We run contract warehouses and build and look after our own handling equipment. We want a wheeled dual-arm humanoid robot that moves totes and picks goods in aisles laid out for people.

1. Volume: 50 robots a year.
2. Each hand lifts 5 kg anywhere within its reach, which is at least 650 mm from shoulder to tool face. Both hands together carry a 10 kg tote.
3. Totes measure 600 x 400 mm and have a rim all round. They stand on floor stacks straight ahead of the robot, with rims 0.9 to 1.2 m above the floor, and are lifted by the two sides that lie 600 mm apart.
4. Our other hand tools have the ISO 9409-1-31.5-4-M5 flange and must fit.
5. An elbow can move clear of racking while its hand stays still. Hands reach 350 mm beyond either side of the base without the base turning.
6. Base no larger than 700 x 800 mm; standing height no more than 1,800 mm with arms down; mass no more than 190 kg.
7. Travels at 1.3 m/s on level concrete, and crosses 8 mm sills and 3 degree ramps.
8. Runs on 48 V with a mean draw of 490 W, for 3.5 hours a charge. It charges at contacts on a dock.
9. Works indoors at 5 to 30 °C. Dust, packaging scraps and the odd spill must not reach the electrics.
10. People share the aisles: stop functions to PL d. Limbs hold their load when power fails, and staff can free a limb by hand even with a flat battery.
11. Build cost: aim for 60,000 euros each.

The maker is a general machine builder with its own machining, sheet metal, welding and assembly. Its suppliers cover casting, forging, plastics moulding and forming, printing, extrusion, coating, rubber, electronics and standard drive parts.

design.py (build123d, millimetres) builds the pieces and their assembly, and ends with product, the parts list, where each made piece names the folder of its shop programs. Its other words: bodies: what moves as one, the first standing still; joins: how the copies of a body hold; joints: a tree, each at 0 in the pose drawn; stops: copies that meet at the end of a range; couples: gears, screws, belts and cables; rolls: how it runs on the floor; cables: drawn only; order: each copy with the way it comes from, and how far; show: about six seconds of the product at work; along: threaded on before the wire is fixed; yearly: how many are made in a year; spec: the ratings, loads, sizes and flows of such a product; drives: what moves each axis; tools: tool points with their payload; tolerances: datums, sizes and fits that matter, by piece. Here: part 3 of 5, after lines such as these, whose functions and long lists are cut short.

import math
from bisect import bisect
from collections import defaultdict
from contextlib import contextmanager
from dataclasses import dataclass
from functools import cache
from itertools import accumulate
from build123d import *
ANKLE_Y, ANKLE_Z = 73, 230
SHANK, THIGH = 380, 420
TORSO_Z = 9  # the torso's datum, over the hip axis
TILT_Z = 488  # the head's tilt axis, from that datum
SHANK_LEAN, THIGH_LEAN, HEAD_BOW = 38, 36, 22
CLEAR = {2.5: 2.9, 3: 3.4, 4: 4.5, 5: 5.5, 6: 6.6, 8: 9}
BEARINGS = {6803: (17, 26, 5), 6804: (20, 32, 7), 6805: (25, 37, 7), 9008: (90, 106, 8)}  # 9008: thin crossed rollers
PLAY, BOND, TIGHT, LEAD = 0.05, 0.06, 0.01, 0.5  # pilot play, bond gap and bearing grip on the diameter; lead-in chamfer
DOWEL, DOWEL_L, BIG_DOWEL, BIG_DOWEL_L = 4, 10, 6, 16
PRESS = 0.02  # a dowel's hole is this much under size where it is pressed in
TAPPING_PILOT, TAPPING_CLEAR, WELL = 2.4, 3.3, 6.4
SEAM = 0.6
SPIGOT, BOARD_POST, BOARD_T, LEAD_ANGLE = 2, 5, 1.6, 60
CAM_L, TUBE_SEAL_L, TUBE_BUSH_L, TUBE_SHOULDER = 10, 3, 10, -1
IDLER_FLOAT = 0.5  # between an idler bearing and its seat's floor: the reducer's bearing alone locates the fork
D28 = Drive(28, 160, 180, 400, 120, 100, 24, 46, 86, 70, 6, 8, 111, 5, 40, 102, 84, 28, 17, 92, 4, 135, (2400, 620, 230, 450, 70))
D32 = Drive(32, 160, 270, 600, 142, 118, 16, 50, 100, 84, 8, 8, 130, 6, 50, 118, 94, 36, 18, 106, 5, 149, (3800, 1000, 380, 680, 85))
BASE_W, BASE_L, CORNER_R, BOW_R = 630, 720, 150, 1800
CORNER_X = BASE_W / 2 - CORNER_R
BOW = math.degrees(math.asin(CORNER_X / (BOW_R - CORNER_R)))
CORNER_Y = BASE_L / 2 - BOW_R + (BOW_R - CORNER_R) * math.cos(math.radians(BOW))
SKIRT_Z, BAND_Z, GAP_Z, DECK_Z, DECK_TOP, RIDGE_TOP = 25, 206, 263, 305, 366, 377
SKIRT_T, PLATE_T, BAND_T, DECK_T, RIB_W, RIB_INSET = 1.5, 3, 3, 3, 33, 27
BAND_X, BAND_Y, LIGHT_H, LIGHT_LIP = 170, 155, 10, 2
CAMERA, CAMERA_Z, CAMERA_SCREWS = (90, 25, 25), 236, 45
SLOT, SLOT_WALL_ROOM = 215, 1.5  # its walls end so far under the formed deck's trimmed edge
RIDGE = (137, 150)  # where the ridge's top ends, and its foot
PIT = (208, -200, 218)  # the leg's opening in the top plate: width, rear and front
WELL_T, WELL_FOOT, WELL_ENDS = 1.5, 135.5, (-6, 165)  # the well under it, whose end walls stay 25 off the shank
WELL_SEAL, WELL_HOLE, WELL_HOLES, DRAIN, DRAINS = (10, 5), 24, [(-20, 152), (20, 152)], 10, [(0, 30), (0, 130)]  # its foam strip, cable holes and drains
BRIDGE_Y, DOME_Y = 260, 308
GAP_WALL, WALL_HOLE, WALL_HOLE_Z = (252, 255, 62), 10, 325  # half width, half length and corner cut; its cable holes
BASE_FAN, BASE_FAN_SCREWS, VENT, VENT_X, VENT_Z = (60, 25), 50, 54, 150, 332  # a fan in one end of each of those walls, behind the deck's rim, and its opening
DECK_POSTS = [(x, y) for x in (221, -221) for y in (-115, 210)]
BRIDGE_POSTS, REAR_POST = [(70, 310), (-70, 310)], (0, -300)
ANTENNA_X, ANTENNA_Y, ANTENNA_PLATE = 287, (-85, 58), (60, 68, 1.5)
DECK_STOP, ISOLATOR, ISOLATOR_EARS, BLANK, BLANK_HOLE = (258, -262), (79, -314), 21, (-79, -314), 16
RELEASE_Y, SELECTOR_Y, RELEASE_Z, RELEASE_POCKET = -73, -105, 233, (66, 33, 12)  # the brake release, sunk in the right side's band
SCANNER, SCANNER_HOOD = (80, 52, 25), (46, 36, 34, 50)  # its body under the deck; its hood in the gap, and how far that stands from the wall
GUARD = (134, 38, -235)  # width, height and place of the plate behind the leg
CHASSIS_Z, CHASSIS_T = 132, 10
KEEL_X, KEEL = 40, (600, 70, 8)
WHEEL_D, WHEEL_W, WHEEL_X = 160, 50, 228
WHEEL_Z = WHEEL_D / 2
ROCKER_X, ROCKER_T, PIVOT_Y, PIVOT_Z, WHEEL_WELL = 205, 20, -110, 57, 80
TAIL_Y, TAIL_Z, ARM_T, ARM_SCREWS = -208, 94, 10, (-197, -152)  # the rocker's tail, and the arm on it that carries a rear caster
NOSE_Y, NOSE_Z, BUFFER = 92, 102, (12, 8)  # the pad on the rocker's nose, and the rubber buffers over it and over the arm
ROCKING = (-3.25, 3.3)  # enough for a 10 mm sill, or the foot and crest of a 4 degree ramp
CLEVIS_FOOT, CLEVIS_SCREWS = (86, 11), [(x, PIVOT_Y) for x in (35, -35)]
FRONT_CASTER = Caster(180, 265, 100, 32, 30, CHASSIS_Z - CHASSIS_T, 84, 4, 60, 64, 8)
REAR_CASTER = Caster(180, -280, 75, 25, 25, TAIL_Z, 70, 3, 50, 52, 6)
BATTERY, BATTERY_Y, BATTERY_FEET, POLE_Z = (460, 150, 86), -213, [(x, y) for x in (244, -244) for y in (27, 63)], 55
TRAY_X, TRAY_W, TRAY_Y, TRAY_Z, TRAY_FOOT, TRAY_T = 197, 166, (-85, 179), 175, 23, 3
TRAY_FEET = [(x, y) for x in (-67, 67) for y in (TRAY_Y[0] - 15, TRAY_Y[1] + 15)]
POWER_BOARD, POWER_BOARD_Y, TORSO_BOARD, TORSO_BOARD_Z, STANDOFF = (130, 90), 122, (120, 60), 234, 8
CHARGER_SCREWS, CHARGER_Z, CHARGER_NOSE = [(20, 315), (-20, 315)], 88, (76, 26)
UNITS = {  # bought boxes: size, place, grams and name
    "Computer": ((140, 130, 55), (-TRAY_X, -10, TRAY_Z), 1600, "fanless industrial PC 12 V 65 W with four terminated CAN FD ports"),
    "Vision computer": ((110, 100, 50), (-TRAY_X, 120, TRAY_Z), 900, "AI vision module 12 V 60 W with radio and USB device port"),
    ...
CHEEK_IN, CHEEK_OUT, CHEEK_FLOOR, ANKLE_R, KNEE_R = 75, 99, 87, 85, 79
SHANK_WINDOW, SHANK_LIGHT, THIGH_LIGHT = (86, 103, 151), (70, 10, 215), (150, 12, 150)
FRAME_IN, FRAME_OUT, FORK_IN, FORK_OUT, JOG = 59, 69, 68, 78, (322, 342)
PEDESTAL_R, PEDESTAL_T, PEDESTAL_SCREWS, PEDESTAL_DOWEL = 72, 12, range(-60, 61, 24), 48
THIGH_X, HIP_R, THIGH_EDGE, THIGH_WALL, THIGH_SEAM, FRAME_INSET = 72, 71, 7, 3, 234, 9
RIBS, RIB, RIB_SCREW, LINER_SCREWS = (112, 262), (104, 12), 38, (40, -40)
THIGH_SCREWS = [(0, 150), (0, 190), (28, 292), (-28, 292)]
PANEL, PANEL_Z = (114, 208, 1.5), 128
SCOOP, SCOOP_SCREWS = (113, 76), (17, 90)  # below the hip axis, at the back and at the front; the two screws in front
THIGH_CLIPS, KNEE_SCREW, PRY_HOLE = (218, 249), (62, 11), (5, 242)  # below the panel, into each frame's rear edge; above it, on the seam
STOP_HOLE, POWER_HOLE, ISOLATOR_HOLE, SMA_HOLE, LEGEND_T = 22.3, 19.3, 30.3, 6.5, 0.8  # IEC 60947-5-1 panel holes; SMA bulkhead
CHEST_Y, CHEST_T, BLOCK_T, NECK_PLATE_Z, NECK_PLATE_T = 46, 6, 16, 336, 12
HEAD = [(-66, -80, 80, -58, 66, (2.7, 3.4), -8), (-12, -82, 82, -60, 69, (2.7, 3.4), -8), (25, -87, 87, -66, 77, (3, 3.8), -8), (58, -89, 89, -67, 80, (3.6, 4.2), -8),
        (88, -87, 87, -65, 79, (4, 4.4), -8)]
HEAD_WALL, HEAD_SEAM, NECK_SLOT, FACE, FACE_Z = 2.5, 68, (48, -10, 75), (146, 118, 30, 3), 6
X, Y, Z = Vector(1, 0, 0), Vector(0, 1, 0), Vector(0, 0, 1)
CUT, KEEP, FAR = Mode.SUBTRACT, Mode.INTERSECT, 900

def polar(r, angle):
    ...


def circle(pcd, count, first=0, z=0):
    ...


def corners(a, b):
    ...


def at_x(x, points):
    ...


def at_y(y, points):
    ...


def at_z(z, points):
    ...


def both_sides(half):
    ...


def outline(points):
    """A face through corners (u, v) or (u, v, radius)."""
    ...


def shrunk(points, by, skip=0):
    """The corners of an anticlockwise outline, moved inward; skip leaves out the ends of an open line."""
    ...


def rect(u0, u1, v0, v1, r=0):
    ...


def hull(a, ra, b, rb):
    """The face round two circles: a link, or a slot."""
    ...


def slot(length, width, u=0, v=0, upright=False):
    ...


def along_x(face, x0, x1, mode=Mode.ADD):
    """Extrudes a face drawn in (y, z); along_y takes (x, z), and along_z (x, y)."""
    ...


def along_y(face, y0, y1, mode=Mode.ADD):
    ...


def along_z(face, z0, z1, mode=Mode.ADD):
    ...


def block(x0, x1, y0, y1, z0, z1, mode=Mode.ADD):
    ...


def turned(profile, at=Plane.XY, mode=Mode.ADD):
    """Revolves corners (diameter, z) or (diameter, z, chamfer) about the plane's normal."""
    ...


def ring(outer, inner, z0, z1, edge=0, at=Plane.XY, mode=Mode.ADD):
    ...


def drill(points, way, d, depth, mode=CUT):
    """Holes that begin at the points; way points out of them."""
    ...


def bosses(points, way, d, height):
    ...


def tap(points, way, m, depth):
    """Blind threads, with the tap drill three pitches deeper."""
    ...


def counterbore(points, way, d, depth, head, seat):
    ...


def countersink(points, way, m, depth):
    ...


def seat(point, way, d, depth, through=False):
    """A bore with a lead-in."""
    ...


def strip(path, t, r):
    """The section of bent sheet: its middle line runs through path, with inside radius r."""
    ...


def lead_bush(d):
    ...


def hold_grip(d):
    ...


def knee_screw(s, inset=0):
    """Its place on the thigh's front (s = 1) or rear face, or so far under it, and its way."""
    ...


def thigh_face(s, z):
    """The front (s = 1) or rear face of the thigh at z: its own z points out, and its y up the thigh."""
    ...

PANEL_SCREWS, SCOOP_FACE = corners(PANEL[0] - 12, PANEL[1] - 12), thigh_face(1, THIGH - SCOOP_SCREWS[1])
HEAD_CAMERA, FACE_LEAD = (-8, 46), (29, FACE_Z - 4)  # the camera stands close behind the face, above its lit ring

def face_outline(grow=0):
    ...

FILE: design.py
def make_face_panel():
    """Smoked, and clear to the camera's light."""
    with BuildPart() as part:
        along_y(face_outline(), HEAD[-1][0] - FACE[3], HEAD[-1][0])
        drill(at_y(HEAD[-1][0], [FACE_LEAD]), Y, 4, FACE[3])
    return part.part


# ================================================================ base
def plan(inset=0):
    """The base from above: straight sides, bowed ends and round corners."""
    r, bow, edges = CORNER_R - inset, BOW_R - inset, []
    for s in (1, -1):
        corner = lambda u, a: (s * (u * CORNER_X + polar(r, a)[0]), s * (CORNER_Y + polar(r, a)[1]))
        edges += [Edge.make_line((s * (CORNER_X + r), -s * CORNER_Y), corner(1, 0)), Edge.make_three_point_arc(corner(1, 0), corner(1, 45), corner(1, 90 - BOW)),
                  Edge.make_three_point_arc(corner(1, 90 - BOW), (0, s * (BASE_L / 2 - BOW_R + bow)), corner(-1, 90 + BOW)),
                  Edge.make_three_point_arc(corner(-1, 90 + BOW), corner(-1, 135), corner(-1, 180))]
    return Face(Wire(edges))


def hoop(outer, inner, z0, z1):
    """A wall all round the base, between two insets."""
    along_z(Face(plan(outer).outer_wire(), [plan(inner).outer_wire()]), z0, z1)


def on_corner(inset, angle):
    x, y = polar(CORNER_R - inset, angle)
    return CORNER_X + x, CORNER_Y + y


def on_end(inset, x):
    return x, BASE_L / 2 - BOW_R + math.sqrt((BOW_R - inset) ** 2 - x * x)


def round_about(points):
    return points + [(-x, -y) for x, y in points]


END_ANGLE = BOW - math.degrees(SEAM / 2 / BOW_R)  # half of an end skirt
WRAP_ANGLE = 90 - BOW - math.degrees(SEAM / 2 / CORNER_R)  # a side skirt's way round each corner
END_RIB_SCREWS = [on_end(RIB_INSET, x) for x in (140, -140)]
SIDE_RIB_SCREWS = [(x, s * y) for x, y in (on_corner(RIB_INSET, 70), (BASE_W / 2 - RIB_INSET, 130)) for s in (1, -1)]
END_BAND_SCREWS, SIDE_BAND_SCREWS = [on_end(15, x) for x in (135, -135)], [(BASE_W / 2 - 15, y) for y in (115, -115)]
CORNER_BAND_SCREWS = [on_corner(15, 76), on_corner(15, -8)]
BATTERY_SCREWS = [(x, y + BATTERY_Y) for x, y in BATTERY_FEET]
ISOLATOR_SCREWS = [(ISOLATOR[0] + s * ISOLATOR_EARS, ISOLATOR[1]) for s in (1, -1)]
GUARD_SCREWS = [(x, GUARD[2] + 18) for x in (50, -50)]
HATCHES, FLOOR_HATCHES = [(170, -190), (-170, 190), (0, 285)], [(85, -58), (-85, -58), (0, 285)]


def make_end_skirt(front):
    centre = BASE_L / 2 - BOW_R
    x, y = polar(2 * BOW_R, 90 - END_ANGLE)
    with BuildPart() as part:
        hoop(0, SKIRT_T, SKIRT_Z, BAND_Z)
        along_z(outline([(0, centre), (x, centre + y), (-x, centre + y)]), 0, FAR, KEEP)
        block(-FAR, FAR, -FAR, 0, 0, FAR, CUT)
        if front:
            wide, high = (v / 2 + 1 for v in CHARGER_NOSE)
            along_y(rect(-wide, wide, CHARGER_Z - high, CHARGER_Z + high, 4), 0, FAR, CUT)
    return part.part


def make_side_skirt():
    x, y = on_corner(-50, WRAP_ANGLE)
    with BuildPart() as part:
        hoop(0, SKIRT_T, SKIRT_Z, BAND_Z)
        along_z(outline([(CORNER_X, -CORNER_Y), (x, -y), (FAR, -y), (FAR, y), (x, y), (CORNER_X, CORNER_Y)]), 0, FAR, KEEP)
    return part.part


def make_skirt_rib(side):
    """Screwed to the chassis; a land by each screw is stitch welded to the skirt"""
    screws = SIDE_RIB_SCREWS if side else END_RIB_SCREWS
    with BuildPart() as part:
        hoop(SKIRT_T, RIB_W, CHASSIS_Z, CHASSIS_Z + PLATE_T)
        with BuildPart(mode=CUT):
            hoop(0, SKIRT_T + 3, 0, FAR)
            drill(at_z(FAR, screws), Z, 64, FAR)
        block(*((190, FAR, -FAR, FAR) if side else (-170, 170, 0, FAR)), 0, FAR, KEEP)
        drill(at_z(CHASSIS_Z, screws), -Z, CLEAR[4], PLATE_T)
    return part.part


def band_wall(low, screws):
    ledge = GAP_Z - PLATE_T
    hoop(0, BAND_T, low, GAP_Z)
    hoop(1, 22, ledge - 3, ledge)
    bosses(at_z(ledge - 1, screws), -Z, 8, 9)
    drill(at_z(ledge, screws), Z, TAPPING_PILOT, 10)


def camera_place(side):
    """At the back of a band's camera; its z looks outward."""
    out = (BASE_W if side else BASE_L) / 2 - 2 - CAMERA[2]
    return Plane((out, 0, CAMERA_Z), x_dir=Y, z_dir=X) if side else Plane((0, out, CAMERA_Z), x_dir=-X, z_dir=Y)


def release_place(y):
    """On the floor of the release's pocket; its z looks outward."""
    return Plane((BASE_W / 2 - RELEASE_POCKET[2], y, RELEASE_Z), x_dir=Y, z_dir=X)


def release_pocket():
    """Keeps button and selector from being knocked; a tick marks each of the selector's eight positions"""
    (length, high, deep), floor = RELEASE_POCKET, release_place((RELEASE_Y + SELECTOR_Y) / 2)
    extrude(floor.offset(-BAND_T) * slot(length + 5, high + 5), deep + 1, dir=X)
    extrude(floor * slot(length, high), deep + 1, dir=X, mode=CUT)
    drill([release_place(y).origin for y in (RELEASE_Y, SELECTOR_Y)], X, POWER_HOLE, BAND_T)
    for angle in range(0, 360, 45):
        extrude(release_place(SELECTOR_Y) * (Rot(0, 0, angle) * rect(12, 15, -0.5, 0.5)), -0.6, dir=X, mode=CUT)

def make_band(side, release=False):
    """The middle of an end or of a side, with a cradle for a depth camera."""
    length, high, deep = CAMERA
    at = camera_place(side)
    with BuildPart() as part:
        band_wall(BAND_Z + 0.2, SIDE_BAND_SCREWS if side else END_BAND_SCREWS)
        hoop(SKIRT_T + 0.3, BAND_T + 1.3, BAND_Z - 6, BAND_Z + 3)
        block(*((0, FAR, SEAM / 2 - BAND_Y, BAND_Y - SEAM / 2) if side else (SEAM / 2 - BAND_X, BAND_X - SEAM / 2, 0, FAR)), 0, FAR, KEEP)
        extrude(at.offset(-3) * slot(length + 9, high + 9), deep + 3, dir=at.z_dir)
        extrude(at * slot(length + 0.6, high + 0.6), deep + 5, dir=at.z_dir, mode=CUT)
        loft([at.offset(deep - 1) * slot(length + 0.6, high + 0.6), at.offset(deep + 3) * slot(length + 7, high + 7)], mode=CUT)
        drill([at.from_local_coords((s * CAMERA_SCREWS / 2, 0)) for s in (1, -1)], at.z_dir, CLEAR[3], 4)
        drill([at.origin], at.z_dir, 14, 4)
        if release:
            release_pocket()
    return part.part


def make_selector():
    """The panel's face is z = 0"""
    with BuildPart() as part:
        turned([(0, 2), (22, 2, 1), (22, 0), (19, 0), (19, -22), (0, -22)])
        along_z(hull((0, -6), 3, (0, 8), 1.5), 2, 10)
    return part.part


def make_isolator():
    """Two screws through the ears of its bezel keep it from turning."""
    with BuildPart() as part:
        turned([(0, 2), (38, 2, 1), (38, 0), (30, 0), (30, -42), (0, -42)])
        for s in (1, -1):
            along_z(hull((0, 0), 14, (s * ISOLATOR_EARS, 0), 4), 0, 2)
            drill([(s * ISOLATOR_EARS, 0, 2)], Z, CLEAR[3], 2)
    return part.part


def make_band_corner(hand):
    with BuildPart() as part:
        band_wall(BAND_Z + LIGHT_LIP, CORNER_BAND_SCREWS)
        block(BAND_X + SEAM / 2, FAR, BAND_Y + SEAM / 2, FAR, 0, FAR, KEEP)
        if hand < 0:
            mirror(about=Plane.YZ, mode=Mode.REPLACE)
    return part.part


def make_corner_light(hand):
    """A light guide under the band's corner, which laps over the skirt."""
    low, top = BAND_Z - LIGHT_H, BAND_Z + LIGHT_LIP
    with BuildPart() as part:
        hoop(-2, -0.2, low, top)
        hoop(-1, 12, BAND_Z + 0.2, top)
        along_y(outline([(BAND_X + SEAM, top + 1), (BAND_X + SEAM, BAND_Z), (BAND_X + LIGHT_H + 1, low - 1), (FAR, low - 1), (FAR, top + 1)]), BAND_Y + SEAM, FAR, KEEP)
        if hand < 0:
            mirror(about=Plane.YZ, mode=Mode.REPLACE)
    return part.part


def make_led_tape():
    with BuildPart() as part:
        ring(2 * CORNER_R - 9, 2 * CORNER_R - 23, 0, 2)
        along_z(outline([(0, 0), polar(FAR, 5), polar(FAR, 80)]), -1, 3, KEEP)
    return part.part


def make_depth_camera():
    length, high, deep = CAMERA
    with BuildPart() as part:
        along_z(slot(length, high), 0, deep)
        drill([(x, 0, deep) for x in (-21, 21)], Z, 12, 0.8)
        drill([(x, 0, deep) for x in (-8, 0, 8)], Z, 5, 0.8)
        drill([(s * CAMERA_SCREWS / 2, 0, 0) for s in (1, -1)], -Z, 3, 4)
    return part.part


def band_screws():
    return round_about(END_BAND_SCREWS + SIDE_BAND_SCREWS + [(s * x, y) for x, y in CORNER_BAND_SCREWS for s in (1, -1)])


def make_top_plate():
    """The floor of the scanner gap and of the leg's slot; a key reaches through it to the screws of skirts and battery."""
    wide, rear, front = PIT
    with BuildPart() as part:
        along_z(plan(BAND_T + 0.4), GAP_Z - PLATE_T, GAP_Z)
        along_z(rect(-wide / 2, wide / 2, rear, front, 3), 0, FAR, CUT)
        for s in (1, -1):
            along_z(rect(*sorted((s * 130, s * 232)), -90, 165, 15), 0, FAR, CUT)
        for points, d in ((DECK_POSTS + BRIDGE_POSTS + [REAR_POST], CLEAR[6]), (band_screws(), CLEAR[3]), ([ISOLATOR], ISOLATOR_HOLE), ([BLANK], BLANK_HOLE),
                          (HATCHES, 14), (GUARD_SCREWS + ISOLATOR_SCREWS, 3), (round_about(END_RIB_SCREWS + SIDE_RIB_SCREWS), 9), (BATTERY_SCREWS, 12)):
            drill(at_z(GAP_Z, points), Z, d, PLATE_T)
    return part.part


WELL_TOP = GAP_Z - PLATE_T - WELL_T / 2
WELL_REAR = [(WELL_ENDS[0], WELL_FOOT), (WELL_ENDS[0], WELL_FOOT + 13), (PIT[1] - 1.5, WELL_TOP), (PIT[1] - 14, WELL_TOP)]
WELL_FRONT = [(WELL_ENDS[1], WELL_FOOT), (WELL_ENDS[1], WELL_FOOT + 35), (PIT[2] + 1, WELL_TOP), (PIT[2] + 14, WELL_TOP)]


def make_well_end(front):
    """With its sides it walls the leg's pit off from the electrics, and leads what falls in to the drains"""
    with BuildPart() as part:
        along_x(strip(WELL_FRONT if front else WELL_REAR, WELL_T, 2), -PIT[0] / 2, PIT[0] / 2)
        if front:
            drill(at_y(WELL_ENDS[1] + WELL_T, WELL_HOLES), Y, WELL_HOLE, 2 * WELL_T)
    return part.part


def make_well_side():
    """It stands 1 proud of the end walls, for their seams"""
    section = [(y, z, 0) for y, z in WELL_FRONT[:3] + WELL_REAR[2::-1]]
    with BuildPart() as part:
        along_x(outline(shrunk(section, -WELL_T / 2 - 1)), -WELL_T / 2, WELL_T / 2)
        block(-FAR, FAR, PIT[1] - 1, PIT[2] + 1, WELL_FOOT, GAP_Z - PLATE_T, KEEP)
    return part.part


def make_well_seal():
    """Lies on the chassis; the well's lower edge sinks 1.5 into it"""
    (wide, thick), x = WELL_SEAL, (PIT[0] + WELL_T) / 2
    with BuildPart() as part:
        for s, mode in ((1, Mode.ADD), (-1, CUT)):
            along_z(rect(-x - s * wide / 2, x + s * wide / 2, WELL_ENDS[0] - s * wide / 2, WELL_ENDS[1] + s * wide / 2, 3), CHASSIS_Z, CHASSIS_Z + thick, mode)
    return part.part


GAP_PATH = [(SLOT / 2 + 7, -GAP_WALL[1]), (GAP_WALL[0] - GAP_WALL[2], -GAP_WALL[1]), (GAP_WALL[0], GAP_WALL[2] - GAP_WALL[1]), (GAP_WALL[0], GAP_WALL[1] - GAP_WALL[2]),
            (GAP_WALL[0] - GAP_WALL[2], GAP_WALL[1]), (SLOT / 2 + 7, GAP_WALL[1])]
WALL_HOLES = [((GAP_WALL[0], 0), X), *(((GAP_WALL[0] - GAP_WALL[2] / 2, s * (GAP_WALL[1] - GAP_WALL[2] / 2)), (X + Y * s).normalized()) for s in (-1, 1))]
SCANNER_WALL = Plane((*WALL_HOLES[2][0], DECK_Z), x_dir=Y - X, z_dir=X + Y).offset(SKIRT_T / 2)  # the wall's face behind a scanner; its y is up
SCANNER_PLUG = 8
SCANNER_SCREWS = [(x, y + SCANNER[1] / 2) for x, y in corners(56, 32)]
VENT_WALL = Plane((VENT_X, SKIRT_T / 2 - GAP_WALL[1], VENT_Z), x_dir=X, z_dir=Y)  # the wall's inner face under a fan
BASE_FAN_HOLES = corners(BASE_FAN_SCREWS, BASE_FAN_SCREWS)


def make_gap_wall():
    """The back of the scanner gap; the deck lies on its upper edge."""
    with BuildPart() as part:
        along_z(strip(GAP_PATH, SKIRT_T, 2), GAP_Z, DECK_TOP - DECK_T)
        for point, way in WALL_HOLES:
            drill([Vector(*point, WALL_HOLE_Z) + way], way, WALL_HOLE, 2)
        drill([SCANNER_WALL.from_local_coords(p) for p in SCANNER_SCREWS], SCANNER_WALL.z_dir, CLEAR[4], 2)
        drill([VENT_WALL.origin], Y, VENT, 2)
        drill([VENT_WALL.from_local_coords(p) for p in BASE_FAN_HOLES], Y, CLEAR[4], 2)
    return part.part


def make_base_fan():
    """Draws air from the wheel wells past the electrics, and blows it out through its finger guard, at z = 0"""
    size, deep = BASE_FAN
    with BuildPart() as part:
        along_z(rect(-size / 2, size / 2, -size / 2, size / 2, 4), 0, deep)
        ring(size - 3, 26, 1.5, deep, mode=CUT)
        for d in (33, 48):
            with BuildPart(mode=CUT):
                ring(d + 6, d - 6, 0, 1.5)
                block(-1, 1, -size, size, 0, deep, CUT)
                block(-size, size, -1, 1, 0, deep, CUT)
        drill(at_z(deep, BASE_FAN_HOLES), Z, CLEAR[4], deep)
    return part.part


def make_slot_wall(half):
    with BuildPart() as part:
        along_z(rect(-half, half, 0, DECK_Z - GAP_Z - SLOT_WALL_ROOM), -SKIRT_T / 2, SKIRT_T / 2)
    return part.part


GUARD_T = 2
GUARD_PATH = [(GUARD[2] + 28, GAP_Z + GUARD_T / 2), (GUARD[2], GAP_Z + GUARD_T / 2), (GUARD[2], GAP_Z + GUARD[1])]
GUARD_HOLES = [(x, GAP_Z + GUARD[1] - 9) for x in (44, -44)]


def make_slot_guard():
    wide, high, y = GUARD
    with BuildPart() as part:
        along_x(strip(GUARD_PATH, GUARD_T, GUARD_T), -wide / 2, wide / 2)
        along_y(outline(both_sides([(wide / 2, 0, 0), (wide / 2, GAP_Z + high, 8)])), -FAR, FAR, KEEP)
        drill(at_z(GAP_Z, GUARD_SCREWS), -Z, CLEAR[3], GUARD_T)
        drill(at_y(y - 2, GUARD_HOLES), -Y, 5, 4)
    return part.part


DECK_DRAFT, DECK_EDGE = 3, 5  # the deck's sides lean in for the forming tool


def deck_body(inset, low=DECK_Z):
    """The right half of the deck, or with inset the room under it."""
    lean = math.tan(math.radians(DECK_DRAFT))
    faces = []
    for z in (low, RIDGE_TOP + 5):
        inward = inset + lean * (z - DECK_Z)
        with BuildSketch(Plane.XY.offset(z)) as level:
            add(plan(inward))
            add(rect(SLOT / 2 + inward, FAR, -FAR, FAR), mode=KEEP)
            fillet(level.vertices().group_by(Axis.X)[0], DECK_EDGE + 5 - inward)
        faces.append(level.sketch.face())
    with BuildPart() as part:
        loft(faces, ruled=True)
        top = [(FAR, DECK_TOP - inset, 0), (RIDGE[1] - 0.4 * inset, DECK_TOP - inset, 10 + inset), (RIDGE[0] - 0.4 * inset, RIDGE_TOP - inset, 10 - inset),
               (0, RIDGE_TOP - inset, 0)]
        along_y(outline([(0, 0), (FAR, 0), *top]), -FAR, FAR, KEEP)
        roof = [f for f in part.faces() if f.normal_at().Z > 0.5]
        fillet([e for f in roof for e in f.edges() if sum(e in g.edges() for g in roof) == 1], DECK_EDGE - inset)
    return part.part


def deck_holes(side):
    """Places and sizes of the holes in the right (1) or the left half."""
    return [([p for p in DECK_POSTS if p[0] * side > 0], CLEAR[6]), ([(side * ANTENNA_X, y) for y in ANTENNA_Y], SMA_HOLE),
            ([(side * DECK_STOP[0], side * DECK_STOP[1])], STOP_HOLE)]


def make_deck(side):
    with BuildPart() as part:
        add(deck_body(0))
        add(deck_body(DECK_T, DECK_Z - 2), mode=CUT)
        if side < 0:
            mirror(about=Plane.YZ, mode=Mode.REPLACE)
        for points, d in deck_holes(side):
            drill(at_z(DECK_TOP, points), Z, d, DECK_T + 1)
    return part.part


DOME_SCREWS = [(s * 29, DOME_Y) for s in (1, -1)]


def make_deck_bridge():
    """Closes the slot at the front, and carries the dome scanner."""
    half = SLOT / 2 - 0.5
    with BuildPart() as part:
        along_z(plan(1), DECK_Z, RIDGE_TOP)
        block(-half, half, BRIDGE_Y, FAR, 0, FAR, KEEP)
        fillet(part.faces().sort_by(Axis.Z)[-1].edges(), 4)
        with BuildPart(mode=CUT):
            along_z(plan(1 + DECK_T), DECK_Z, RIDGE_TOP - DECK_T)
            block(DECK_T - half, half - DECK_T, BRIDGE_Y + DECK_T, FAR, 0, FAR, KEEP)
        bosses(at_z(DECK_TOP - DECK_T, BRIDGE_POSTS), Z, 18, RIDGE_TOP - DECK_TOP + 1)
        counterbore(at_z(RIDGE_TOP, BRIDGE_POSTS), Z, CLEAR[6], 20, 11.5, RIDGE_TOP - DECK_TOP)
        drill([(0, DOME_Y, RIDGE_TOP)], Z, 48.5, DECK_T)
        countersink(at_z(RIDGE_TOP, DOME_SCREWS), Z, 3, DECK_T)
    return part.part


def make_dome_scanner():
    with BuildPart() as part:
        along_z(rect(-33, 33, -33, 33, 8), -36, 0)
        ring(48, 0, 0, 8)
        with BuildPart():
            with Locations((0, 0, 6)):
                Sphere(22)
        drill([(x, 0, 0) for x, _ in DOME_SCREWS], Z, 3, 7)
    return part.part


def make_scanner():
    """Its back is z = 0, with its plug in a recess; the hood hangs below y = 0."""
    (wide, high, r), (top, tip, hood, out) = SCANNER, SCANNER_HOOD
    with BuildPart() as part:
        along_y(outline(both_sides([(wide / 2, 0, 3), (wide / 2, wide, r)])), 0, high)
        turned([(0, 0), (top, 0), (tip, hood, 2), (0, hood)], Plane((0, 0, out), z_dir=-Y))
        drill(at_z(0, SCANNER_SCREWS), -Z, 4, 10)
        drill([(0, WALL_HOLE_Z - DECK_Z, 0)], -Z, 18, SCANNER_PLUG)
    return part.part


def make_antenna_plate():
    wide, length, thick = ANTENNA_PLATE
    out = BASE_W / 2 - 7 - ANTENNA_X
    with BuildPart() as part:
        along_z(outline([(out, -length / 2, 1), (out, length / 2, 1), (out - wide, length / 2 - 6, 8), (out - wide, 6 - length / 2, 8)]), 0, thick)
        drill([(0, 0, thick)], Z, SMA_HOLE, thick)
    return part.part


def make_antenna():
    """On an SMA bulkhead: 1/4-36 thread."""
    with BuildPart() as part:
        turned([(0, 66), (6, 66), (11, 61), (12, 22), (10, 20), (10, 12), (12, 10), (12, 0), (6.35, 0), (6.35, -11), (0, -11)])
    return part.part


def make_ring_nut(d, across, high):
    with BuildPart() as part:
        along_z(Face(Wire.make_polygon(circle(across, 6))), -high, 0)
        drill([(0, 0, 0)], Z, d, high)
    return part.part


def unit_feet(name):
    """A wide box has its two holes at opposite corners."""
    length, wide, _ = UNITS[name][0]
    return [(s * (length / 2 + 6), s * (wide / 2 - 15) * (wide >= 100)) for s in (1, -1)]


def unit_screws(name):
    x, y, _ = UNITS[name][1]
    return [(x + u, y + v) for u, v in unit_feet(name)]


def make_unit(name):
    """A bought box on a foot with two holes; its keyed sockets are on top"""
    length, wide, high = UNITS[name][0]
    with BuildPart() as part:
        along_z(rect(-length / 2 - 11, length / 2 + 11, -wide / 2, wide / 2, 3), 0, 3)
        along_z(rect(-length / 2, length / 2, -wide / 2, wide / 2, 2), 0, high)
        drill(at_z(3, unit_feet(name)), Z, CLEAR[4], 3)
        for s in (1, -1):
            block(s * (length / 2 - 16), s * (length / 2 - 4), -8, 8, high - 6, high, CUT)
    return part.part


def make_battery():
    length, wide, high = BATTERY
    with BuildPart() as part:
        along_z(rect(-length / 2, length / 2, -wide / 2, wide / 2, 8), 0, high)
        block(-length / 2 - 22, length / 2 + 22, 15, wide / 2 - 2, 0, 3)
        drill(at_z(3, BATTERY_FEET), Z, CLEAR[6], 3)
        block(120, 160, wide / 2, wide / 2 + 10, POLE_Z - 10, POLE_Z + 10)
    return part.part


TRAY_PATH = [(TRAY_Y[0] - TRAY_FOOT, CHASSIS_Z + TRAY_T / 2), (TRAY_Y[0], CHASSIS_Z + TRAY_T / 2), (TRAY_Y[0], TRAY_Z - TRAY_T / 2), (TRAY_Y[1], TRAY_Z - TRAY_T / 2),
             (TRAY_Y[1], CHASSIS_Z + TRAY_T / 2), (TRAY_Y[1] + TRAY_FOOT, CHASSIS_Z + TRAY_T / 2)]
POWER_BOARD_HOLES = [(x, y + POWER_BOARD_Y) for x, y in corners(POWER_BOARD[0] - 8, POWER_BOARD[1] - 8)]


def units_on(side):
    """On the right (1) or the left tray, or on the chassis (0)."""
    return [name for name, (_, (x, _, z), *_) in UNITS.items() if round(x / TRAY_X) * (z == TRAY_Z) == side]


def make_tray(side):
    """A shelf over a drive wheel"""
    with BuildPart() as part:
        along_x(strip(TRAY_PATH, TRAY_T, 4), -TRAY_W / 2, TRAY_W / 2)
        drill(at_z(CHASSIS_Z, TRAY_FEET), -Z, CLEAR[5], TRAY_T)
        drill([(x - side * TRAY_X, y, TRAY_Z) for name in units_on(side) for x, y in unit_screws(name)], Z, CLEAR[4], TRAY_T)
        if side > 0:
            drill(at_z(TRAY_Z, POWER_BOARD_HOLES), Z, 3, TRAY_T)
    return part.part


def make_charging_block():
    """Two copper contacts in an insulating body"""
    wide, high = CHARGER_NOSE
    with BuildPart() as part:
        block(-30, 30, 305, 345, CHARGER_Z - 18, CHASSIS_Z - CHASSIS_T)
        along_y(rect(-wide / 2, wide / 2, CHARGER_Z - high / 2, CHARGER_Z + high / 2, 3), 340, BASE_L / 2)
        for x in (19, -19):
            along_y(rect(x - 14, x + 14, CHARGER_Z - 8, CHARGER_Z + 8, 2), 340, BASE_L / 2 + 1.5)
        drill(at_z(CHASSIS_Z - CHASSIS_T, CHARGER_SCREWS), Z, 5, 12)
    return part.part


def make_grommet(d, thick):
    with BuildPart() as part:
        turned([(d - 4, 1), (d + 4, 1), (d + 4, 0), (d, 0), (d, -thick), (d + 4, -thick), (d + 4, -thick - 1), (d - 4, -thick - 1)])
    return part.part


def make_blanking_plug():
    """Its hollow shank has a bead that catches under the top plate."""
    d, under = BLANK_HOLE, -PLATE_T
    with BuildPart() as part:
        turned([(0, 1), (d + 4, 1, 0.5), (d + 4, 0), (d, 0), (d, under), (d + 1, under), (d - 1, under - 3), (d - 5, under - 3), (d - 5, -1), (0, -1)])
    return part.part


def make_floor_light():
    with BuildPart() as part:
        block(-50, 50, -5, 5, -8, 0)
    return part.part


PEDESTAL_X = FRAME_IN + PEDESTAL_T / 2
BUFFERS = [(REAR_CASTER.x, REAR_CASTER.y), (ROCKER_X, NOSE_Y)]


def caster_holes(c):
    return corners(c.holes, c.holes)


def chassis_holes():
    """Places, with the size of a plain hole or of a thread."""
    sides = lambda points, x=0: [(s * x + u, v) for u, v in points for s in (1, -1)]
    return dict(
        plain=[(sides([(0, ANKLE_Y + y) for y in PEDESTAL_SCREWS], PEDESTAL_X), CLEAR[6]), (CHARGER_SCREWS, CLEAR[5]), (FLOOR_HATCHES, 22), (DRAINS, DRAIN)],
        reamed=[([(s * PEDESTAL_X, ANKLE_Y + s * PEDESTAL_DOWEL) for s in (1, -1)], BIG_DOWEL - PRESS)],
        tapped=[(sides([(u, v + FRONT_CASTER.y) for u, v in caster_holes(FRONT_CASTER)], FRONT_CASTER.x) + sides(CLEVIS_SCREWS, ROCKER_X), 8),
                (DECK_POSTS + BRIDGE_POSTS + [REAR_POST] + BATTERY_SCREWS, 6), (sides(TRAY_FEET, TRAY_X), 5),
                (round_about(END_RIB_SCREWS + SIDE_RIB_SCREWS) + [p for name in units_on(0) for p in unit_screws(name)] + both_sides(BUFFERS), 4)])


def make_chassis():
    with BuildPart() as part:
        along_z(plan(8), CHASSIS_Z - CHASSIS_T, CHASSIS_Z)
        for s in (1, -1):
            along_z(rect(*sorted((s * 178, s * 284)), -WHEEL_WELL, WHEEL_WELL, 8), 0, FAR, CUT)
        for group in chassis_holes().values():
            for points, d in group:
                drill(at_z(CHASSIS_Z, points), Z, d, CHASSIS_T)
    return part.part


def make_keel():
    """Stiffens the chassis under the leg"""
    length, high, thick = KEEL
    with BuildPart() as part:
        along_z(outline(both_sides([(120, -high, 40), (length / 2, -25, 8), (length / 2, 0, 0)])), -thick / 2, thick / 2)
    return part.part


WHEEL_PCD, DRIVE_PCD, DRIVE_PILOT, PIN = 36, 72, 56, 12


def make_rocker():
    """A bogie's beam: it shares the load on its pivot between the drive wheel ahead of it and the caster behind"""
    half, low, high = ROCKER_T / 2, WHEEL_Z - 44, WHEEL_Z + 44
    with BuildPart() as part:
        along_x(outline([(TAIL_Y, TAIL_Z - 26, 5), (PIVOT_Y - 8, low, 20), (44, low, 20), (NOSE_Y + 10, NOSE_Z - 14, 5), (NOSE_Y + 10, NOSE_Z, 2), (NOSE_Y - 26, NOSE_Z, 10),
                         (34, high, 20), (-34, high, 20), (-66, TAIL_Z, 10), (TAIL_Y, TAIL_Z, 2)]), -half, half)
        seat((half, 0, WHEEL_Z), X, DRIVE_PILOT, ROCKER_T, through=True)
        seat((half, PIVOT_Y, PIVOT_Z), X, PIN + 2, ROCKER_T, through=True)
        drill([(half, y, z + WHEEL_Z) for y, z, _ in circle(DRIVE_PCD, 4, 45)], X, 6, ROCKER_T)
        tap([(0, y, TAIL_Z) for y in ARM_SCREWS], Z, 8, 17)
    return part.part


def make_pivot_bush():
    """As supplied: its bore closes when it is pressed into the rocker"""
    with BuildPart() as part:
        ring(PIN + 2 + 2 * PRESS, PIN + PLAY + 2 * PRESS, 0, ROCKER_T)
    return part.part


def make_caster_arm():
    """About the caster's axis; the left one is the right one turned over"""
    c = REAR_CASTER
    x, half, end = ROCKER_X - c.x, c.plate / 2, ARM_SCREWS[1] + 14 - c.y
    with BuildPart() as part:
        along_z(outline([(-half, -half, 8), (x + 15, -half, 8), (x + 15, end, 5), (x - 15, end, 5), (-half, half, 8)]), -ARM_T / 2, ARM_T / 2)
        drill(at_z(ARM_T / 2, caster_holes(c)), Z, c.m, ARM_T)
        drill([(x, y - c.y, ARM_T / 2) for y in ARM_SCREWS], Z, CLEAR[8], ARM_T)
    return part.part


def make_buffer():
    d, high = BUFFER
    with BuildPart() as part:
        turned([(0, -high), (d, -high, 1), (d, 0), (4, 0), (4, 8, 0.4), (0, 8)])
    return part.part


def make_clevis():
    top, low, gap, (foot, thick) = CHASSIS_Z - CHASSIS_T, PIVOT_Z - 14, ROCKER_T / 2 + 0.2, CLEVIS_FOOT
    with BuildPart() as part:
        along_y(outline(both_sides([(gap, TAIL_Z + 10, 5.5), (gap, low, 0), (22, low, 3), (22, top - thick, 5.5), (foot / 2, top - thick, 2), (foot / 2, top, 0)])),
                PIVOT_Y - 14, PIVOT_Y + 14)
        drill([(22, PIVOT_Y, PIVOT_Z)], X, PIN - PRESS, 44)
        drill(at_z(top, CLEVIS_SCREWS), Z, CLEAR[8], thick)
    return part.part


def make_wheel_drive():
    """Planetary gear, servo motor and brake; z = 0 lies on the rocker"""
    with BuildPart() as part:
        turned([(0, -119), (60, -119, 3), (60, -45), (58, -45), (58, -10), (86, -10), (86, 0), (DRIVE_PILOT - PLAY, 0), (DRIVE_PILOT - PLAY, ROCKER_T, LEAD),
                (50.2, ROCKER_T), (50.2, 2), (0, 2)])
        drill(circle(DRIVE_PCD, 4, 45), Z, CLEAR[6], 10)
    return part.part


WHEEL_SEAT = WHEEL_X - ROCKER_X + ROCKER_T / 2


def make_wheel_flange():
    with BuildPart() as part:
        turned([(0, 2.2), (50, 2.2), (50, WHEEL_SEAT), (20 - PLAY, WHEEL_SEAT), (20 - PLAY, WHEEL_SEAT + 4, LEAD), (0, WHEEL_SEAT + 4)])
        drill(circle(WHEEL_PCD, 4, 45, WHEEL_SEAT), Z, 6, 13)
    return part.part


def make_wheel():
    with BuildPart() as part:
        turned([(20, 0), (WHEEL_D, 0, 4), (WHEEL_D, WHEEL_W, 4), (116, WHEEL_W), (110, 10), (20, 10)])
        drill(circle(WHEEL_PCD, 4, 45, 10), Z, CLEAR[6], 10)
    return part.part


def make_caster_plate(c):
    under = c.height - c.plate_t
    with BuildPart() as part:
        along_z(rect(-c.plate / 2, c.plate / 2, -c.plate / 2, c.plate / 2, 8), under, c.height)
        ring(c.race, 0, under - 8, under)
        ring(16, 0, under - 13, under - 8)
        drill(at_z(c.height, caster_holes(c)), Z, CLEAR[c.m], c.plate_t)
    return part.part


def make_caster_fork(c):
    top, axle, half = c.height - c.plate_t - 8.1, c.wheel / 2, c.tread / 2 + 4
    with BuildPart() as part:
        ring(c.race, 16.1, top - 5, top)
        for s in (1, -1):
            along_x(outline([(c.race / 3, top - 1), (-c.race / 3, top - 1), (-c.trail - 16, axle - 10, 8), (10 - c.trail, axle - 10, 8)]), *sorted((s * (half - 3.8), s * half)))
        drill([(half, -c.trail, axle)], X, 12, 2 * half, Mode.ADD)
    return part.part


def make_caster_wheel(c):
    with BuildPart() as part:
        turned([(12.1, -c.tread / 2), (c.wheel, -c.tread / 2, 4), (c.wheel, c.tread / 2, 4), (12.1, c.tread / 2)])
    return part.part


# ================================================================ where each copy sits, and the order of assembly
PLACES, BODIES, JOINS, JOINTS, COUPLES, DRIVES, STEPS, SCREWS = defaultdict(list), defaultdict(list, base=[]), [], [], [], [], [[]], {}
STANDARDS = {"Cap screw": "ISO4762", "Button screw": "ISO7380", "Countersunk screw": "ISO10642", "Tapping screw": "TAPPING"}
CAP, BUTTON, SUNK, TAPPING = STANDARDS


def spot(frame, point=(0, 0, 0)):
    return [round(v, 3) for v in (frame * Pos(*point)).position]


def heading(frame, way):
    return [round(v, 6) for v in (frame * Pos(*way)).position - frame.position]


def facing(point, way, x_dir=None):
    return Plane(point, x_dir=x_dir, z_dir=way).location


def copy(piece, place, link):
    PLACES[piece].append(place)
    BODIES[link].append(name := f"{piece}-{len(PLACES[piece])}")
    return name


def step(names, frame, way, travel):
    STEPS[-1].append({"put": names, "from": heading(frame, way), "travel": travel} if STEPS[-1] else {"put": names})


def put(piece, place, link, way=Z, travel=200, **joins):
    """One copy, which comes in along way (in its own coordinates); joins name what it is glued, pressed or welded to."""
    name = copy(piece, place, link)
    step([name], place, way, travel)
    JOINS.extend([name, other, how] for how, others in joins.items() for other in ([others] if isinstance(others, str) else others))
    return name


def screws(kind, m, length, frame, points, way, link, reach=120):
    piece = f"{kind} {'M' * (kind != TAPPING)}{m}x{length}"
    SCREWS[piece] = f"{STANDARDS[kind]} {piece.split()[-1]}"
    names = [copy(piece, frame * facing(p, way), link) for p in points]
    step(names, frame, way, length + reach)
    return names


@contextmanager
def aside(name, frame, way, travel=250):
    """What is put within is built on the bench, and goes in as one."""
    STEPS.append([])
    yield
    steps = STEPS.pop()
    STEPS[-1].append({"group": name, "steps": steps})
    step(["@" + name], frame, way, travel)


def hinge(name, on, moves, frame, way, span=None, **more):
    JOINTS.append({"name": name, "type": "hinge", "on": on, "moves": moves, "at": spot(frame), "axis": heading(frame, way),
                   **({"range": list(span)} if span else {}), **more})


def bearing(number, place, way, outer_link, inner_link):
    outer, inner = copy(f"Bearing {number} outer ring", place, outer_link), copy(f"Bearing {number} inner ring", place, inner_link)
    step([outer, inner], place, way, 120)
    return outer, inner


def drive(joint, d, case, output, case_link, output_link, speed, sense=1, idler=False):
    """Builds a joint drive. case and output: its frame on either link; sense: 1 if the joint's angle turns the output forward."""
    n, rotor, width = d.name, joint + " rotor", BEARINGS[d.bearing][2]
    short = 20 if n == "17" else n  # sizes 17 and 20 share shaft, tube and encoder rings
    with aside(joint + " drive", case, Z):
        housing = put(f"Motor housing {n}", case, case_link)
        front = bearing(d.bearing, case * Pos(0, 0, d.z_wall), -Z, case_link, rotor)
        stator = put(f"Stator {n}", case, case_link, -Z, glue=housing)
        with aside(rotor, case, -Z):
            shaft = put(f"Rotor shaft {short}", case, rotor)
            put(f"Tube bush {d.tube}", case * Pos(0, 0, d.z_shaft), rotor, -Z, 30, press=shaft)
            magnets = put(f"Magnet ring {n}", case, rotor, -Z, glue=shaft)
            rear = bearing(d.bearing, case * Pos(0, 0, d.z_rear - width), -Z, case_link, rotor)
        put(f"Shaft seal {d.journal}", case * Pos(0, 0, SPIGOT - d.gear_l - d.seal[1]), case_link, press=housing)
        put(f"Wave spring {d.bearing}", case * Pos(0, 0, d.z_rear - width - 0.5), case_link, -Z)
        with aside(joint + " bearing plate", case, -Z):
            plate = put(f"Bearing plate {n}", case, case_link)
            put("Lead bush {}x{}".format(*lead_bush(d)), case * Pos(d.leads(d.z_rear)[0]), case_link, travel=30, press=plate)
        cam = put(f"Reducer input {n}", case, rotor, travel=60, press=shaft)  # with the shaft's rear end on the anvil, so that no bearing takes the force
        brake = [copy(f"Brake {n}", case, case_link), copy(f"Brake disc {n}", case, rotor)]
        step(brake, case, -Z, 120)  # and now with its front end on the anvil
        put(f"Tube seal {d.tube}", case * Pos(0, 0, d.z_cam + CAM_L - TUBE_SEAL_L), rotor, travel=30, press=cam)
        with aside(joint + " reducer", case, Z, 120):  # slides over the cam, and lifts off again for a puller
            gear = copy(f"Reducer output {n}", output, output_link)
            step([gear, copy(f"Reducer case {n}", case, case_link)], case, Z, 120)
            put("Dowel 4x10", output * Pos(d.dowel(-DOWEL_L / 2)[0]), output_link, press=gear)  # with an anvil under the output, in the cam's empty room
        screws(CAP, d.tie_m, 16 if d.leg else 8, case, d.holds(hold_grip(d) - d.gear_l), Z, case_link)
        tube = put(f"Cable tube {short}", output, output_link, -Z, glue=gear)
        put(f"Motor encoder ring {short}", case, rotor, -Z, glue=shaft)
        put(f"Output encoder ring {short}", output, output_link, -Z, glue=tube)
        put(f"Tube guard {d.tube}", output * Pos(0, 0, d.z_board - BOARD_T), output_link, -Z, 30, glue=tube)
        put(f"Drive board {n}", case, case_link, -Z)  # its leads are threaded tail first through tube and cup and soldered on, so no plug passes either
        screws(CAP, d.board_m, 5 * math.ceil((d.brake + 11) / 5), case, d.posts(d.z_board - BOARD_T), -Z, case_link)
        with aside(joint + " cup", case, -Z):
            cup = put(f"{'Idler' if idler else 'End'} cup {n}", case, case_link)
            stub_end = -d.length - 1 - BEARINGS[d.idler][2]
            if idler:  # pressed on by its inner ring, with an anvil in the empty cup
                _, inner = bearing(d.idler, case * Pos(0, 0, stub_end + IDLER_FLOAT), -Z, output_link, case_link)
                JOINS.append([inner, cup, "press"])
            ports = [(d.port, facing((*polar(d.body / 2 - 1.2, a), d.z_port), (*polar(1, a), 0))) for a in d.port_angles] if idler else [
                (d.inlet_d, facing((0, d.inlet, -d.length), -Z))]
            if joint == "ankle":  # for the lead of the shank's left light
                ports.append((d.stub_bore, facing((0, 0, stub_end), -Z)))
            for hole, mouth in ports:
                put(f"Port bush {hole}", case * mouth, case_link, travel=30, glue=cup)
        head = d.tie_m + 0.3 - d.length
        screws(CAP, d.tie_m, 5 * math.ceil((d.z_end - head + 1.5 * d.tie_m) / 5), case, d.ties(head), -Z, case_link)
    JOINS.extend([[front[0], housing, "press"], [front[1], shaft, "press"], [rear[1], shaft, "press"], [brake[1], shaft, "press"]])
    CASES[joint] = d, case, case_link, output, output_link
    hinge(rotor, case_link, rotor, case, Z)
    COUPLES.append({"follows": rotor, "drive": joint, "ratio": -sense * d.ratio, "between": [cam, gear], "unit": True})
    DRIVES.append({"joint": joint, "by": [stator, magnets], "rated": d.rated, "peak": d.peak, "speed": speed, "brake": True})


def mount(d, case, link):
    screws(CAP, d.mount_m, d.mount_l, case, d.mounts(-d.nose_l), Z, link)


HERE, HALF_TURN, UPSIDE_DOWN = Location(), Rot(0, 0, 180), Rot(180, 0, 0)
BOTH = (HERE, HALF_TURN)
ANKLE_AT = Pos(0, ANKLE_Y, ANKLE_Z)
SHANK_AT = ANKLE_AT * Rot(SHANK_LEAN, 0, 0)
THIGH_AT = SHANK_AT * Pos(0, 0, SHANK) * Rot(-SHANK_LEAN - THIGH_LEAN, 0, 0)
HIP_AT = THIGH_AT * Pos(0, 0, THIGH) * Rot(THIGH_LEAN, 0, 0)
TORSO_AT = HIP_AT * Pos(0, 0, TORSO_Z)
HEAD_AT = TORSO_AT * Pos(0, 0, TILT_Z) * Rot(-HEAD_BOW, 0, 0)
SIDES = {"right": 1, "left": -1}
POWER_BOARD_AT, TORSO_BOARD_AT = Pos(TRAY_X, POWER_BOARD_Y, TRAY_Z), TORSO_AT * facing((0, CHEST_Y, TORSO_BOARD_Z), -Y, X)
WHEELS, STOPS, TOOLS, ARM_AT, CASES = [], [], [], {}, {}
UNDER = CHASSIS_Z - CHASSIS_T


def to_x(x, z=0):
    return facing((x, 0, z), X, Z)


def fit_caster(c, piece, side, link):
    at, name = Pos(SIDES[side] * c.x, c.y, 0), f"{side} {piece.lower()}"
    axle, under = at * Pos(0, -c.trail, c.wheel / 2), c.height - c.plate_t
    parts = [copy(f"{piece} plate", at, link), copy(f"{piece} fork", at, name), copy(f"{piece} wheel", axle * to_x(0), name + " wheel")]
    step(parts, at, -Z, 150)
    screws(CAP, c.m, 12, at, at_z(under, caster_holes(c)), -Z, link)
    hinge(name, link, name, at * Pos(0, 0, under - 8), Z)
    hinge(name + " wheel", name, name + " wheel", axle, X)
    WHEELS.append([name + " wheel", parts[2]])

def fit_chassis():
    with aside("chassis", HERE, Z):
        chassis = put("Chassis", HERE, "base")
        for s in (1, -1):
            put("Keel", facing((s * KEEL_X, 0, UNDER), X, Y), "base", -Y, weld=chassis)  # stitched fillet welds
    for side, s in SIDES.items():
        at, arm, wheel = Pos(s * ROCKER_X, 0, 0), side + " rocker", side + " wheel"
        axle, pivot = at * facing((-s * ROCKER_T / 2, 0, WHEEL_Z), X * s, Z), at * Pos(0, PIVOT_Y, PIVOT_Z)
        hinge(arm, "base", arm, pivot, X, ROCKING)
        fit_caster(FRONT_CASTER, "Caster", side, "base")
        buffers = [put("Bump stop", Pos(s * x, y, UNDER), "base", -Z, 60) for x, y in BUFFERS]
        with aside(arm, HERE, -Z):
            rocker = put("Rocker", at, arm)
            put("Pivot bush", pivot * to_x(-ROCKER_T / 2), arm, press=rocker)
            unit = [copy("Wheel drive", axle, arm), copy("Wheel flange", axle, wheel)]
            step(unit, axle, -Z, 100)
            screws(CAP, 6, 25, axle, circle(DRIVE_PCD, 4, 45, -10), -Z, arm)
            tyre = put("Wheel", axle * Pos(0, 0, WHEEL_SEAT), wheel)
            screws(CAP, 6, 20, axle, circle(WHEEL_PCD, 4, 45, WHEEL_SEAT + 10), Z, wheel)
            clevis = put("Clevis", at, "base")
            put("Pivot pin", pivot * facing((-s * 22.5, 0, 0), X * s), "base", -Z, press=clevis)
            tail = put("Caster arm", Pos(s * REAR_CASTER.x, REAR_CASTER.y, TAIL_Z + ARM_T / 2) * Rot(0, 90 - 90 * s, 0), arm, Z * s)
            screws(CAP, 8, 25, at, [(0, y, TAIL_Z + ARM_T) for y in ARM_SCREWS], Z, arm)
            fit_caster(REAR_CASTER, "Rear caster", side, arm)
        screws(CAP, 8, 20, at, at_z(UNDER - CLEVIS_FOOT[1], CLEVIS_SCREWS), -Z, "base")
        hinge(wheel, arm, wheel, axle, -Z * s)
        STOPS.extend({"joint": arm, "at": angle, "between": [part, buffer]} for angle, part, buffer in zip(ROCKING, (tail, rocker), buffers))
        DRIVES.append({"joint": wheel, "by": unit, "rated": 24, "peak": 68, "speed": 1075, "brake": True})
        WHEELS.append([wheel, tyre])
    step([copy("Grommet 22", Pos(*p, CHASSIS_Z), "base") for p in FLOOR_HATCHES], HERE, Z, 60)
    put("Charging block", HERE, "base", -Z)
    screws(CAP, 5, 20, HERE, at_z(CHASSIS_Z, CHARGER_SCREWS), Z, "base")
    for x, y in corners(200, 660):
        put("Floor light", Pos(x, y, UNDER), "base", -Z, glue=chassis)


def fit_units(chosen):
    for name in chosen:
        place = UNITS[name][1]
        put(name, Pos(place), "base")
        screws(CAP, 4, 12, HERE, at_z(place[2] + 3, unit_screws(name)), Z, "base")
        if place[2] == TRAY_Z:
            step([copy("Lock nut M4", facing(p, -Z), "base") for p in at_z(TRAY_Z - TRAY_T, unit_screws(name))], HERE, -Z, 60)


def fit_power_board():
    at, holes = POWER_BOARD_AT, corners(POWER_BOARD[0] - 8, POWER_BOARD[1] - 8)
    step([copy(f"Standoff M3x{STANDOFF}", at * Pos(*p), "base") for p in holes], at, Z, 60)
    put("Power board", at * Pos(0, 0, STANDOFF), "base")
    screws(CAP, 3, 6, at, at_z(STANDOFF + BOARD_T, holes), Z, "base")


def fit_torso_board():
    """Screwed from the front: turned flat, it comes out sideways with the frame left whole."""
    at, holes = TORSO_BOARD_AT, corners(TORSO_BOARD[0] - 8, TORSO_BOARD[1] - 8)
    with aside("torso board", at, Z):
        put("Torso board", at * Pos(0, 0, STANDOFF), "torso")
        step([copy(f"Standoff M3x{STANDOFF}", at * facing(p, -Z), "torso") for p in at_z(STANDOFF, holes)], at, -Z, 60)
        step([copy("Nut M3", at * Pos(p), "torso") for p in at_z(STANDOFF + BOARD_T, holes)], at, Z, 60)
    screws(CAP, 3, 12, at, at_z(-CHEST_T, holes), -Z, "torso")


def fit_electrics():
    for side, s in SIDES.items():
        with aside(side + " tray", HERE, Z):
            put(f"{side.title()} tray", Pos(s * TRAY_X, 0, 0), "base")
            fit_units(units_on(s))
        screws(CAP, 5, 12, Pos(s * TRAY_X, 0, 0), at_z(CHASSIS_Z + TRAY_T, TRAY_FEET), Z, "base")
    fit_units(units_on(0))
    fit_power_board()


def fit_button(piece, d, at, wall, link, legend=None):
    if legend is not None:
        put("Stop legend", at * Rot(0, 0, legend), link)
    put(piece, at * Pos(0, 0, LEGEND_T * (legend is not None)), link)
    put(f"Ring nut M{d}", at * Pos(0, 0, -wall), link, -Z, 45)


def fit_top_plate():
    posts = DECK_POSTS + BRIDGE_POSTS
    step([copy("Lower post", Pos(*p, CHASSIS_Z), "base") for p in posts + [REAR_POST]], HERE, Z, 200)
    put("Well seal", HERE, "base", glue="Chassis-1")
    with aside("top", HERE, Z):
        with aside("top plate", HERE, Z):
            plate = put("Top plate", HERE, "base")
            for turn in BOTH:
                put("Slot wall", turn * facing((SLOT / 2 + 1.5, 0, GAP_Z), X, Y), "base", Y, weld=plate)  # TIG stitches
                put("Gap wall", turn, "base", weld=plate)
            put("Front wall", facing((0, GAP_WALL[1], GAP_Z), -Y, X), "base", Y, weld=plate)
            ends = [put(name, HERE, "base", -Z, weld=plate) for name in ("Well rear", "Well front")]
            for s in (1, -1):  # its seams with the end walls run unbroken
                put("Well side", Pos(s * (PIT[0] + WELL_T) / 2, 0, 0), "base", X * s, weld=[plate, *ends])
        for point in at_y(WELL_ENDS[1] + WELL_T / 2, WELL_HOLES):
            put(f"Grommet {WELL_HOLE}", facing(point, Y), "base", travel=20)
        for turn in BOTH:
            for point, way in WALL_HOLES:
                put(f"Grommet {WALL_HOLE}", turn * facing(Vector(*point, WALL_HOLE_Z) + way * SKIRT_T / 2, way), "base", travel=20)
            wall = turn * SCANNER_WALL.location
            put("Scanner", wall, "base", travel=100)
            screws(BUTTON, 4, 10, wall, at_z(-SKIRT_T, SCANNER_SCREWS), -Z, "base", 60)
            vent = turn * VENT_WALL.location
            put("Base fan", vent, "base", travel=60)
            screws(CAP, 4, 35, vent, at_z(-SKIRT_T, BASE_FAN_HOLES), -Z, "base")
            step([copy("Lock nut M4", vent * Pos(p), "base") for p in at_z(BASE_FAN[1], BASE_FAN_HOLES)], vent, Z, 60)
        step([copy("Grommet 14", Pos(*p, GAP_Z), "base") for p in HATCHES], HERE, Z, 60)
        fit_button("Isolator", 30, Pos(*ISOLATOR, GAP_Z), PLATE_T, "base")
        screws(BUTTON, 3, 6, HERE, at_z(GAP_Z + 2, ISOLATOR_SCREWS), Z, "base")
        put("Blanking plug", Pos(*BLANK, GAP_Z), "base", travel=60)
        put("Slot guard", HERE, "base")
        screws(BUTTON, 3, 6, HERE, at_z(GAP_Z + GUARD_T, GUARD_SCREWS), Z, "base")
    screws(BUTTON, 6, 12, HERE, at_z(GAP_Z, [REAR_POST]), Z, "base")
    step([copy("Upper post", Pos(*p, GAP_Z), "base") for p in posts], HERE, Z, 200)


def fit_battery():
    """It slides in from the left, once that side's skirt and bands are off."""
    put("Battery", Pos(0, BATTERY_Y, CHASSIS_Z), "base", -X, 560)
    screws(CAP, 6, 12, HERE, at_z(CHASSIS_Z + 3, BATTERY_SCREWS), Z, "base", 260)


def fit_base_covers():
    for k, turn in enumerate(BOTH, 1):
        for side, name in enumerate(("End band", "Side band")):
            at, release = turn * camera_place(side).location, side and turn is HERE
            with aside(f"{name} {k}", turn, X if side else Y):
                put("Release band" if release else name, turn, "base")
                if release:
                    fit_button("Release button", 19, release_place(RELEASE_Y).location, BAND_T, "base")
                    fit_button("Release selector", 19, release_place(SELECTOR_Y).location, BAND_T, "base")
                put("Depth camera", at, "base")
                screws(BUTTON, 3, 6, at, [(s * CAMERA_SCREWS / 2, 0, -3) for s in (1, -1)], -Z, "base")
    for name, turn, side in (("Front skirt", HERE, 0), ("Rear skirt", HALF_TURN, 0), ("Side skirt", HERE, 1), ("Side skirt", HALF_TURN, 1)):
        with aside(f"{name} {len(PLACES[name]) + 1}", turn, X if side else Y):
            skirt = put(name, turn, "base")
            put("Side rib" if side else "End rib", turn, "base", -X if side else -Y, weld=skirt)  # TIG stitches
        screws(BUTTON, 4, 10, turn, at_z(CHASSIS_Z + PLATE_T, SIDE_RIB_SCREWS if side else END_RIB_SCREWS), Z, "base", 260)
    for k, turn in enumerate(BOTH, 1):
        for side, s in SIDES.items():
            with aside(f"{side} band corner {k}", turn, (X * s + Y).normalized()):
                corner = put(f"{side.title()} band corner", turn, "base")
                light = put(f"{side.title()} corner light", turn, "base", -Z, glue=corner)
                put("LED tape", turn * Pos(s * CORNER_X, CORNER_Y, BAND_Z + LIGHT_LIP) * Rot(0, 0, 0 if s > 0 else 95), "base", (-s, -1, 0), glue=light)
    screws(TAPPING, 2.9, 9.5, HERE, at_z(GAP_Z, band_screws()), Z, "base")


def fit_deck():
    for side, s in SIDES.items():
        with aside(side + " deck", HERE, Z, 130):
            put(f"{side.title()} deck", HERE, "base")
            for y in ANTENNA_Y:
                at = Pos(s * ANTENNA_X, y, DECK_TOP) * (HERE if s > 0 else HALF_TURN)
                put("Antenna plate", at, "base")
                put("Antenna", at * Pos(0, 0, ANTENNA_PLATE[2]), "base")
                put("Antenna nut", at * Pos(0, 0, -DECK_T), "base", -Z, 90)
            fit_button("Stop button", 22, Pos(s * DECK_STOP[0], s * DECK_STOP[1], DECK_TOP), DECK_T, "base", 135 if s > 0 else -45)
    with aside("bridge", HERE, Z, 130):
        put("Deck bridge", HERE, "base")
        put("Dome scanner", Pos(0, DOME_Y, RIDGE_TOP - DECK_T), "base", -Z)
        screws(SUNK, 3, 8, HERE, at_z(RIDGE_TOP, DOME_SCREWS), Z, "base")
    screws(BUTTON, 6, 12, HERE, at_z(DECK_TOP, DECK_POSTS + BRIDGE_POSTS), Z, "base")


def fit_thigh():
    at, other = THIGH_AT, THIGH_AT * HALF_TURN
    knee, hip = at * to_x(CHEEK_IN) * HALF_TURN, HIP_AT * to_x(FORK_IN) * Rot(0, 0, 90)
    ribs = [(FRAME_OUT, y, z) for z in RIBS for y in (RIB_SCREW, 0, -RIB_SCREW)]
    drive("knee", D32, knee, SHANK_AT * to_x(CHEEK_IN, SHANK), "thigh", "shank", 45, -1, idler=True)
    put("Thigh drive frame", at, "thigh", X)
    screws(CAP, 6, D32.mount_l, knee, D32.mounts(D32.z_flange), -Z, "thigh")
    for z in RIBS:
        put("Thigh rib", at * Pos(0, 0, z), "thigh", -X)
    screws(SUNK, 6, 20, at, ribs, X, "thigh")
    put("Hip liner", at, "thigh", -X)
    screws(CAP, 3, 10, at, [(0, y, RIBS[1] + RIB[1] / 2 + 3) for y in LINER_SCREWS], Z, "thigh")
    with aside("hip drum", at, -X):
        put("Hip drum", HIP_AT * to_x(0), "hip")
        drive("hip", D28, hip, at * to_x(FORK_IN, THIGH), "hip", "thigh", 60, -1, idler=True)
        mount(D28, hip, "hip")
    screws(CAP, 6, 20, at * to_x(FORK_OUT, THIGH), D28.outputs(), Z, "thigh")
    put("Thigh idler frame", other, "thigh", X, 250)
    screws(SUNK, 6, 20, other, ribs, X, "thigh")
    shells = []
    for (side, s), turn in zip(SIDES.items(), (at, other)):
        shells.append(put(f"{side.title()} knee shell", at, "thigh", X * s))
        screws(SUNK, 3, 10, turn, at_x(THIGH_X, [p for p in THIGH_SCREWS if p[1] < THIGH_SEAM]), X, "thigh")
        screws(BUTTON, 3, 16, turn, *knee_screw(-s), "thigh")
        upper = put(f"{side.title()} hip shell", at, "thigh", X * s)
        screws(BUTTON, 3, 10, turn, at_x(FRAME_OUT + 3, [p for p in THIGH_SCREWS if p[1] > THIGH_SEAM]), X, "thigh")
        for z, shell in zip(THIGH_CLIPS, (shells[-1], upper)):
            put("Cable clip", turn * to_x(THIGH_X, z), "thigh", glue=shell)
    screws(TAPPING, 2.9, 9.5, at * SCOOP_FACE.location, [(s * SCOOP_SCREWS[0], 0, 0) for s in (1, -1)], Z, "thigh")
    back = at * thigh_face(-1, PANEL_Z).location
    put("Thigh panel", back, "thigh")
    screws(TAPPING, 2.9, 9.5, back, at_z(PANEL[2], PANEL_SCREWS), Z, "thigh")
    put("Thigh light", at * thigh_face(1, THIGH_LIGHT[2]).location, "thigh", glue=shells[0])
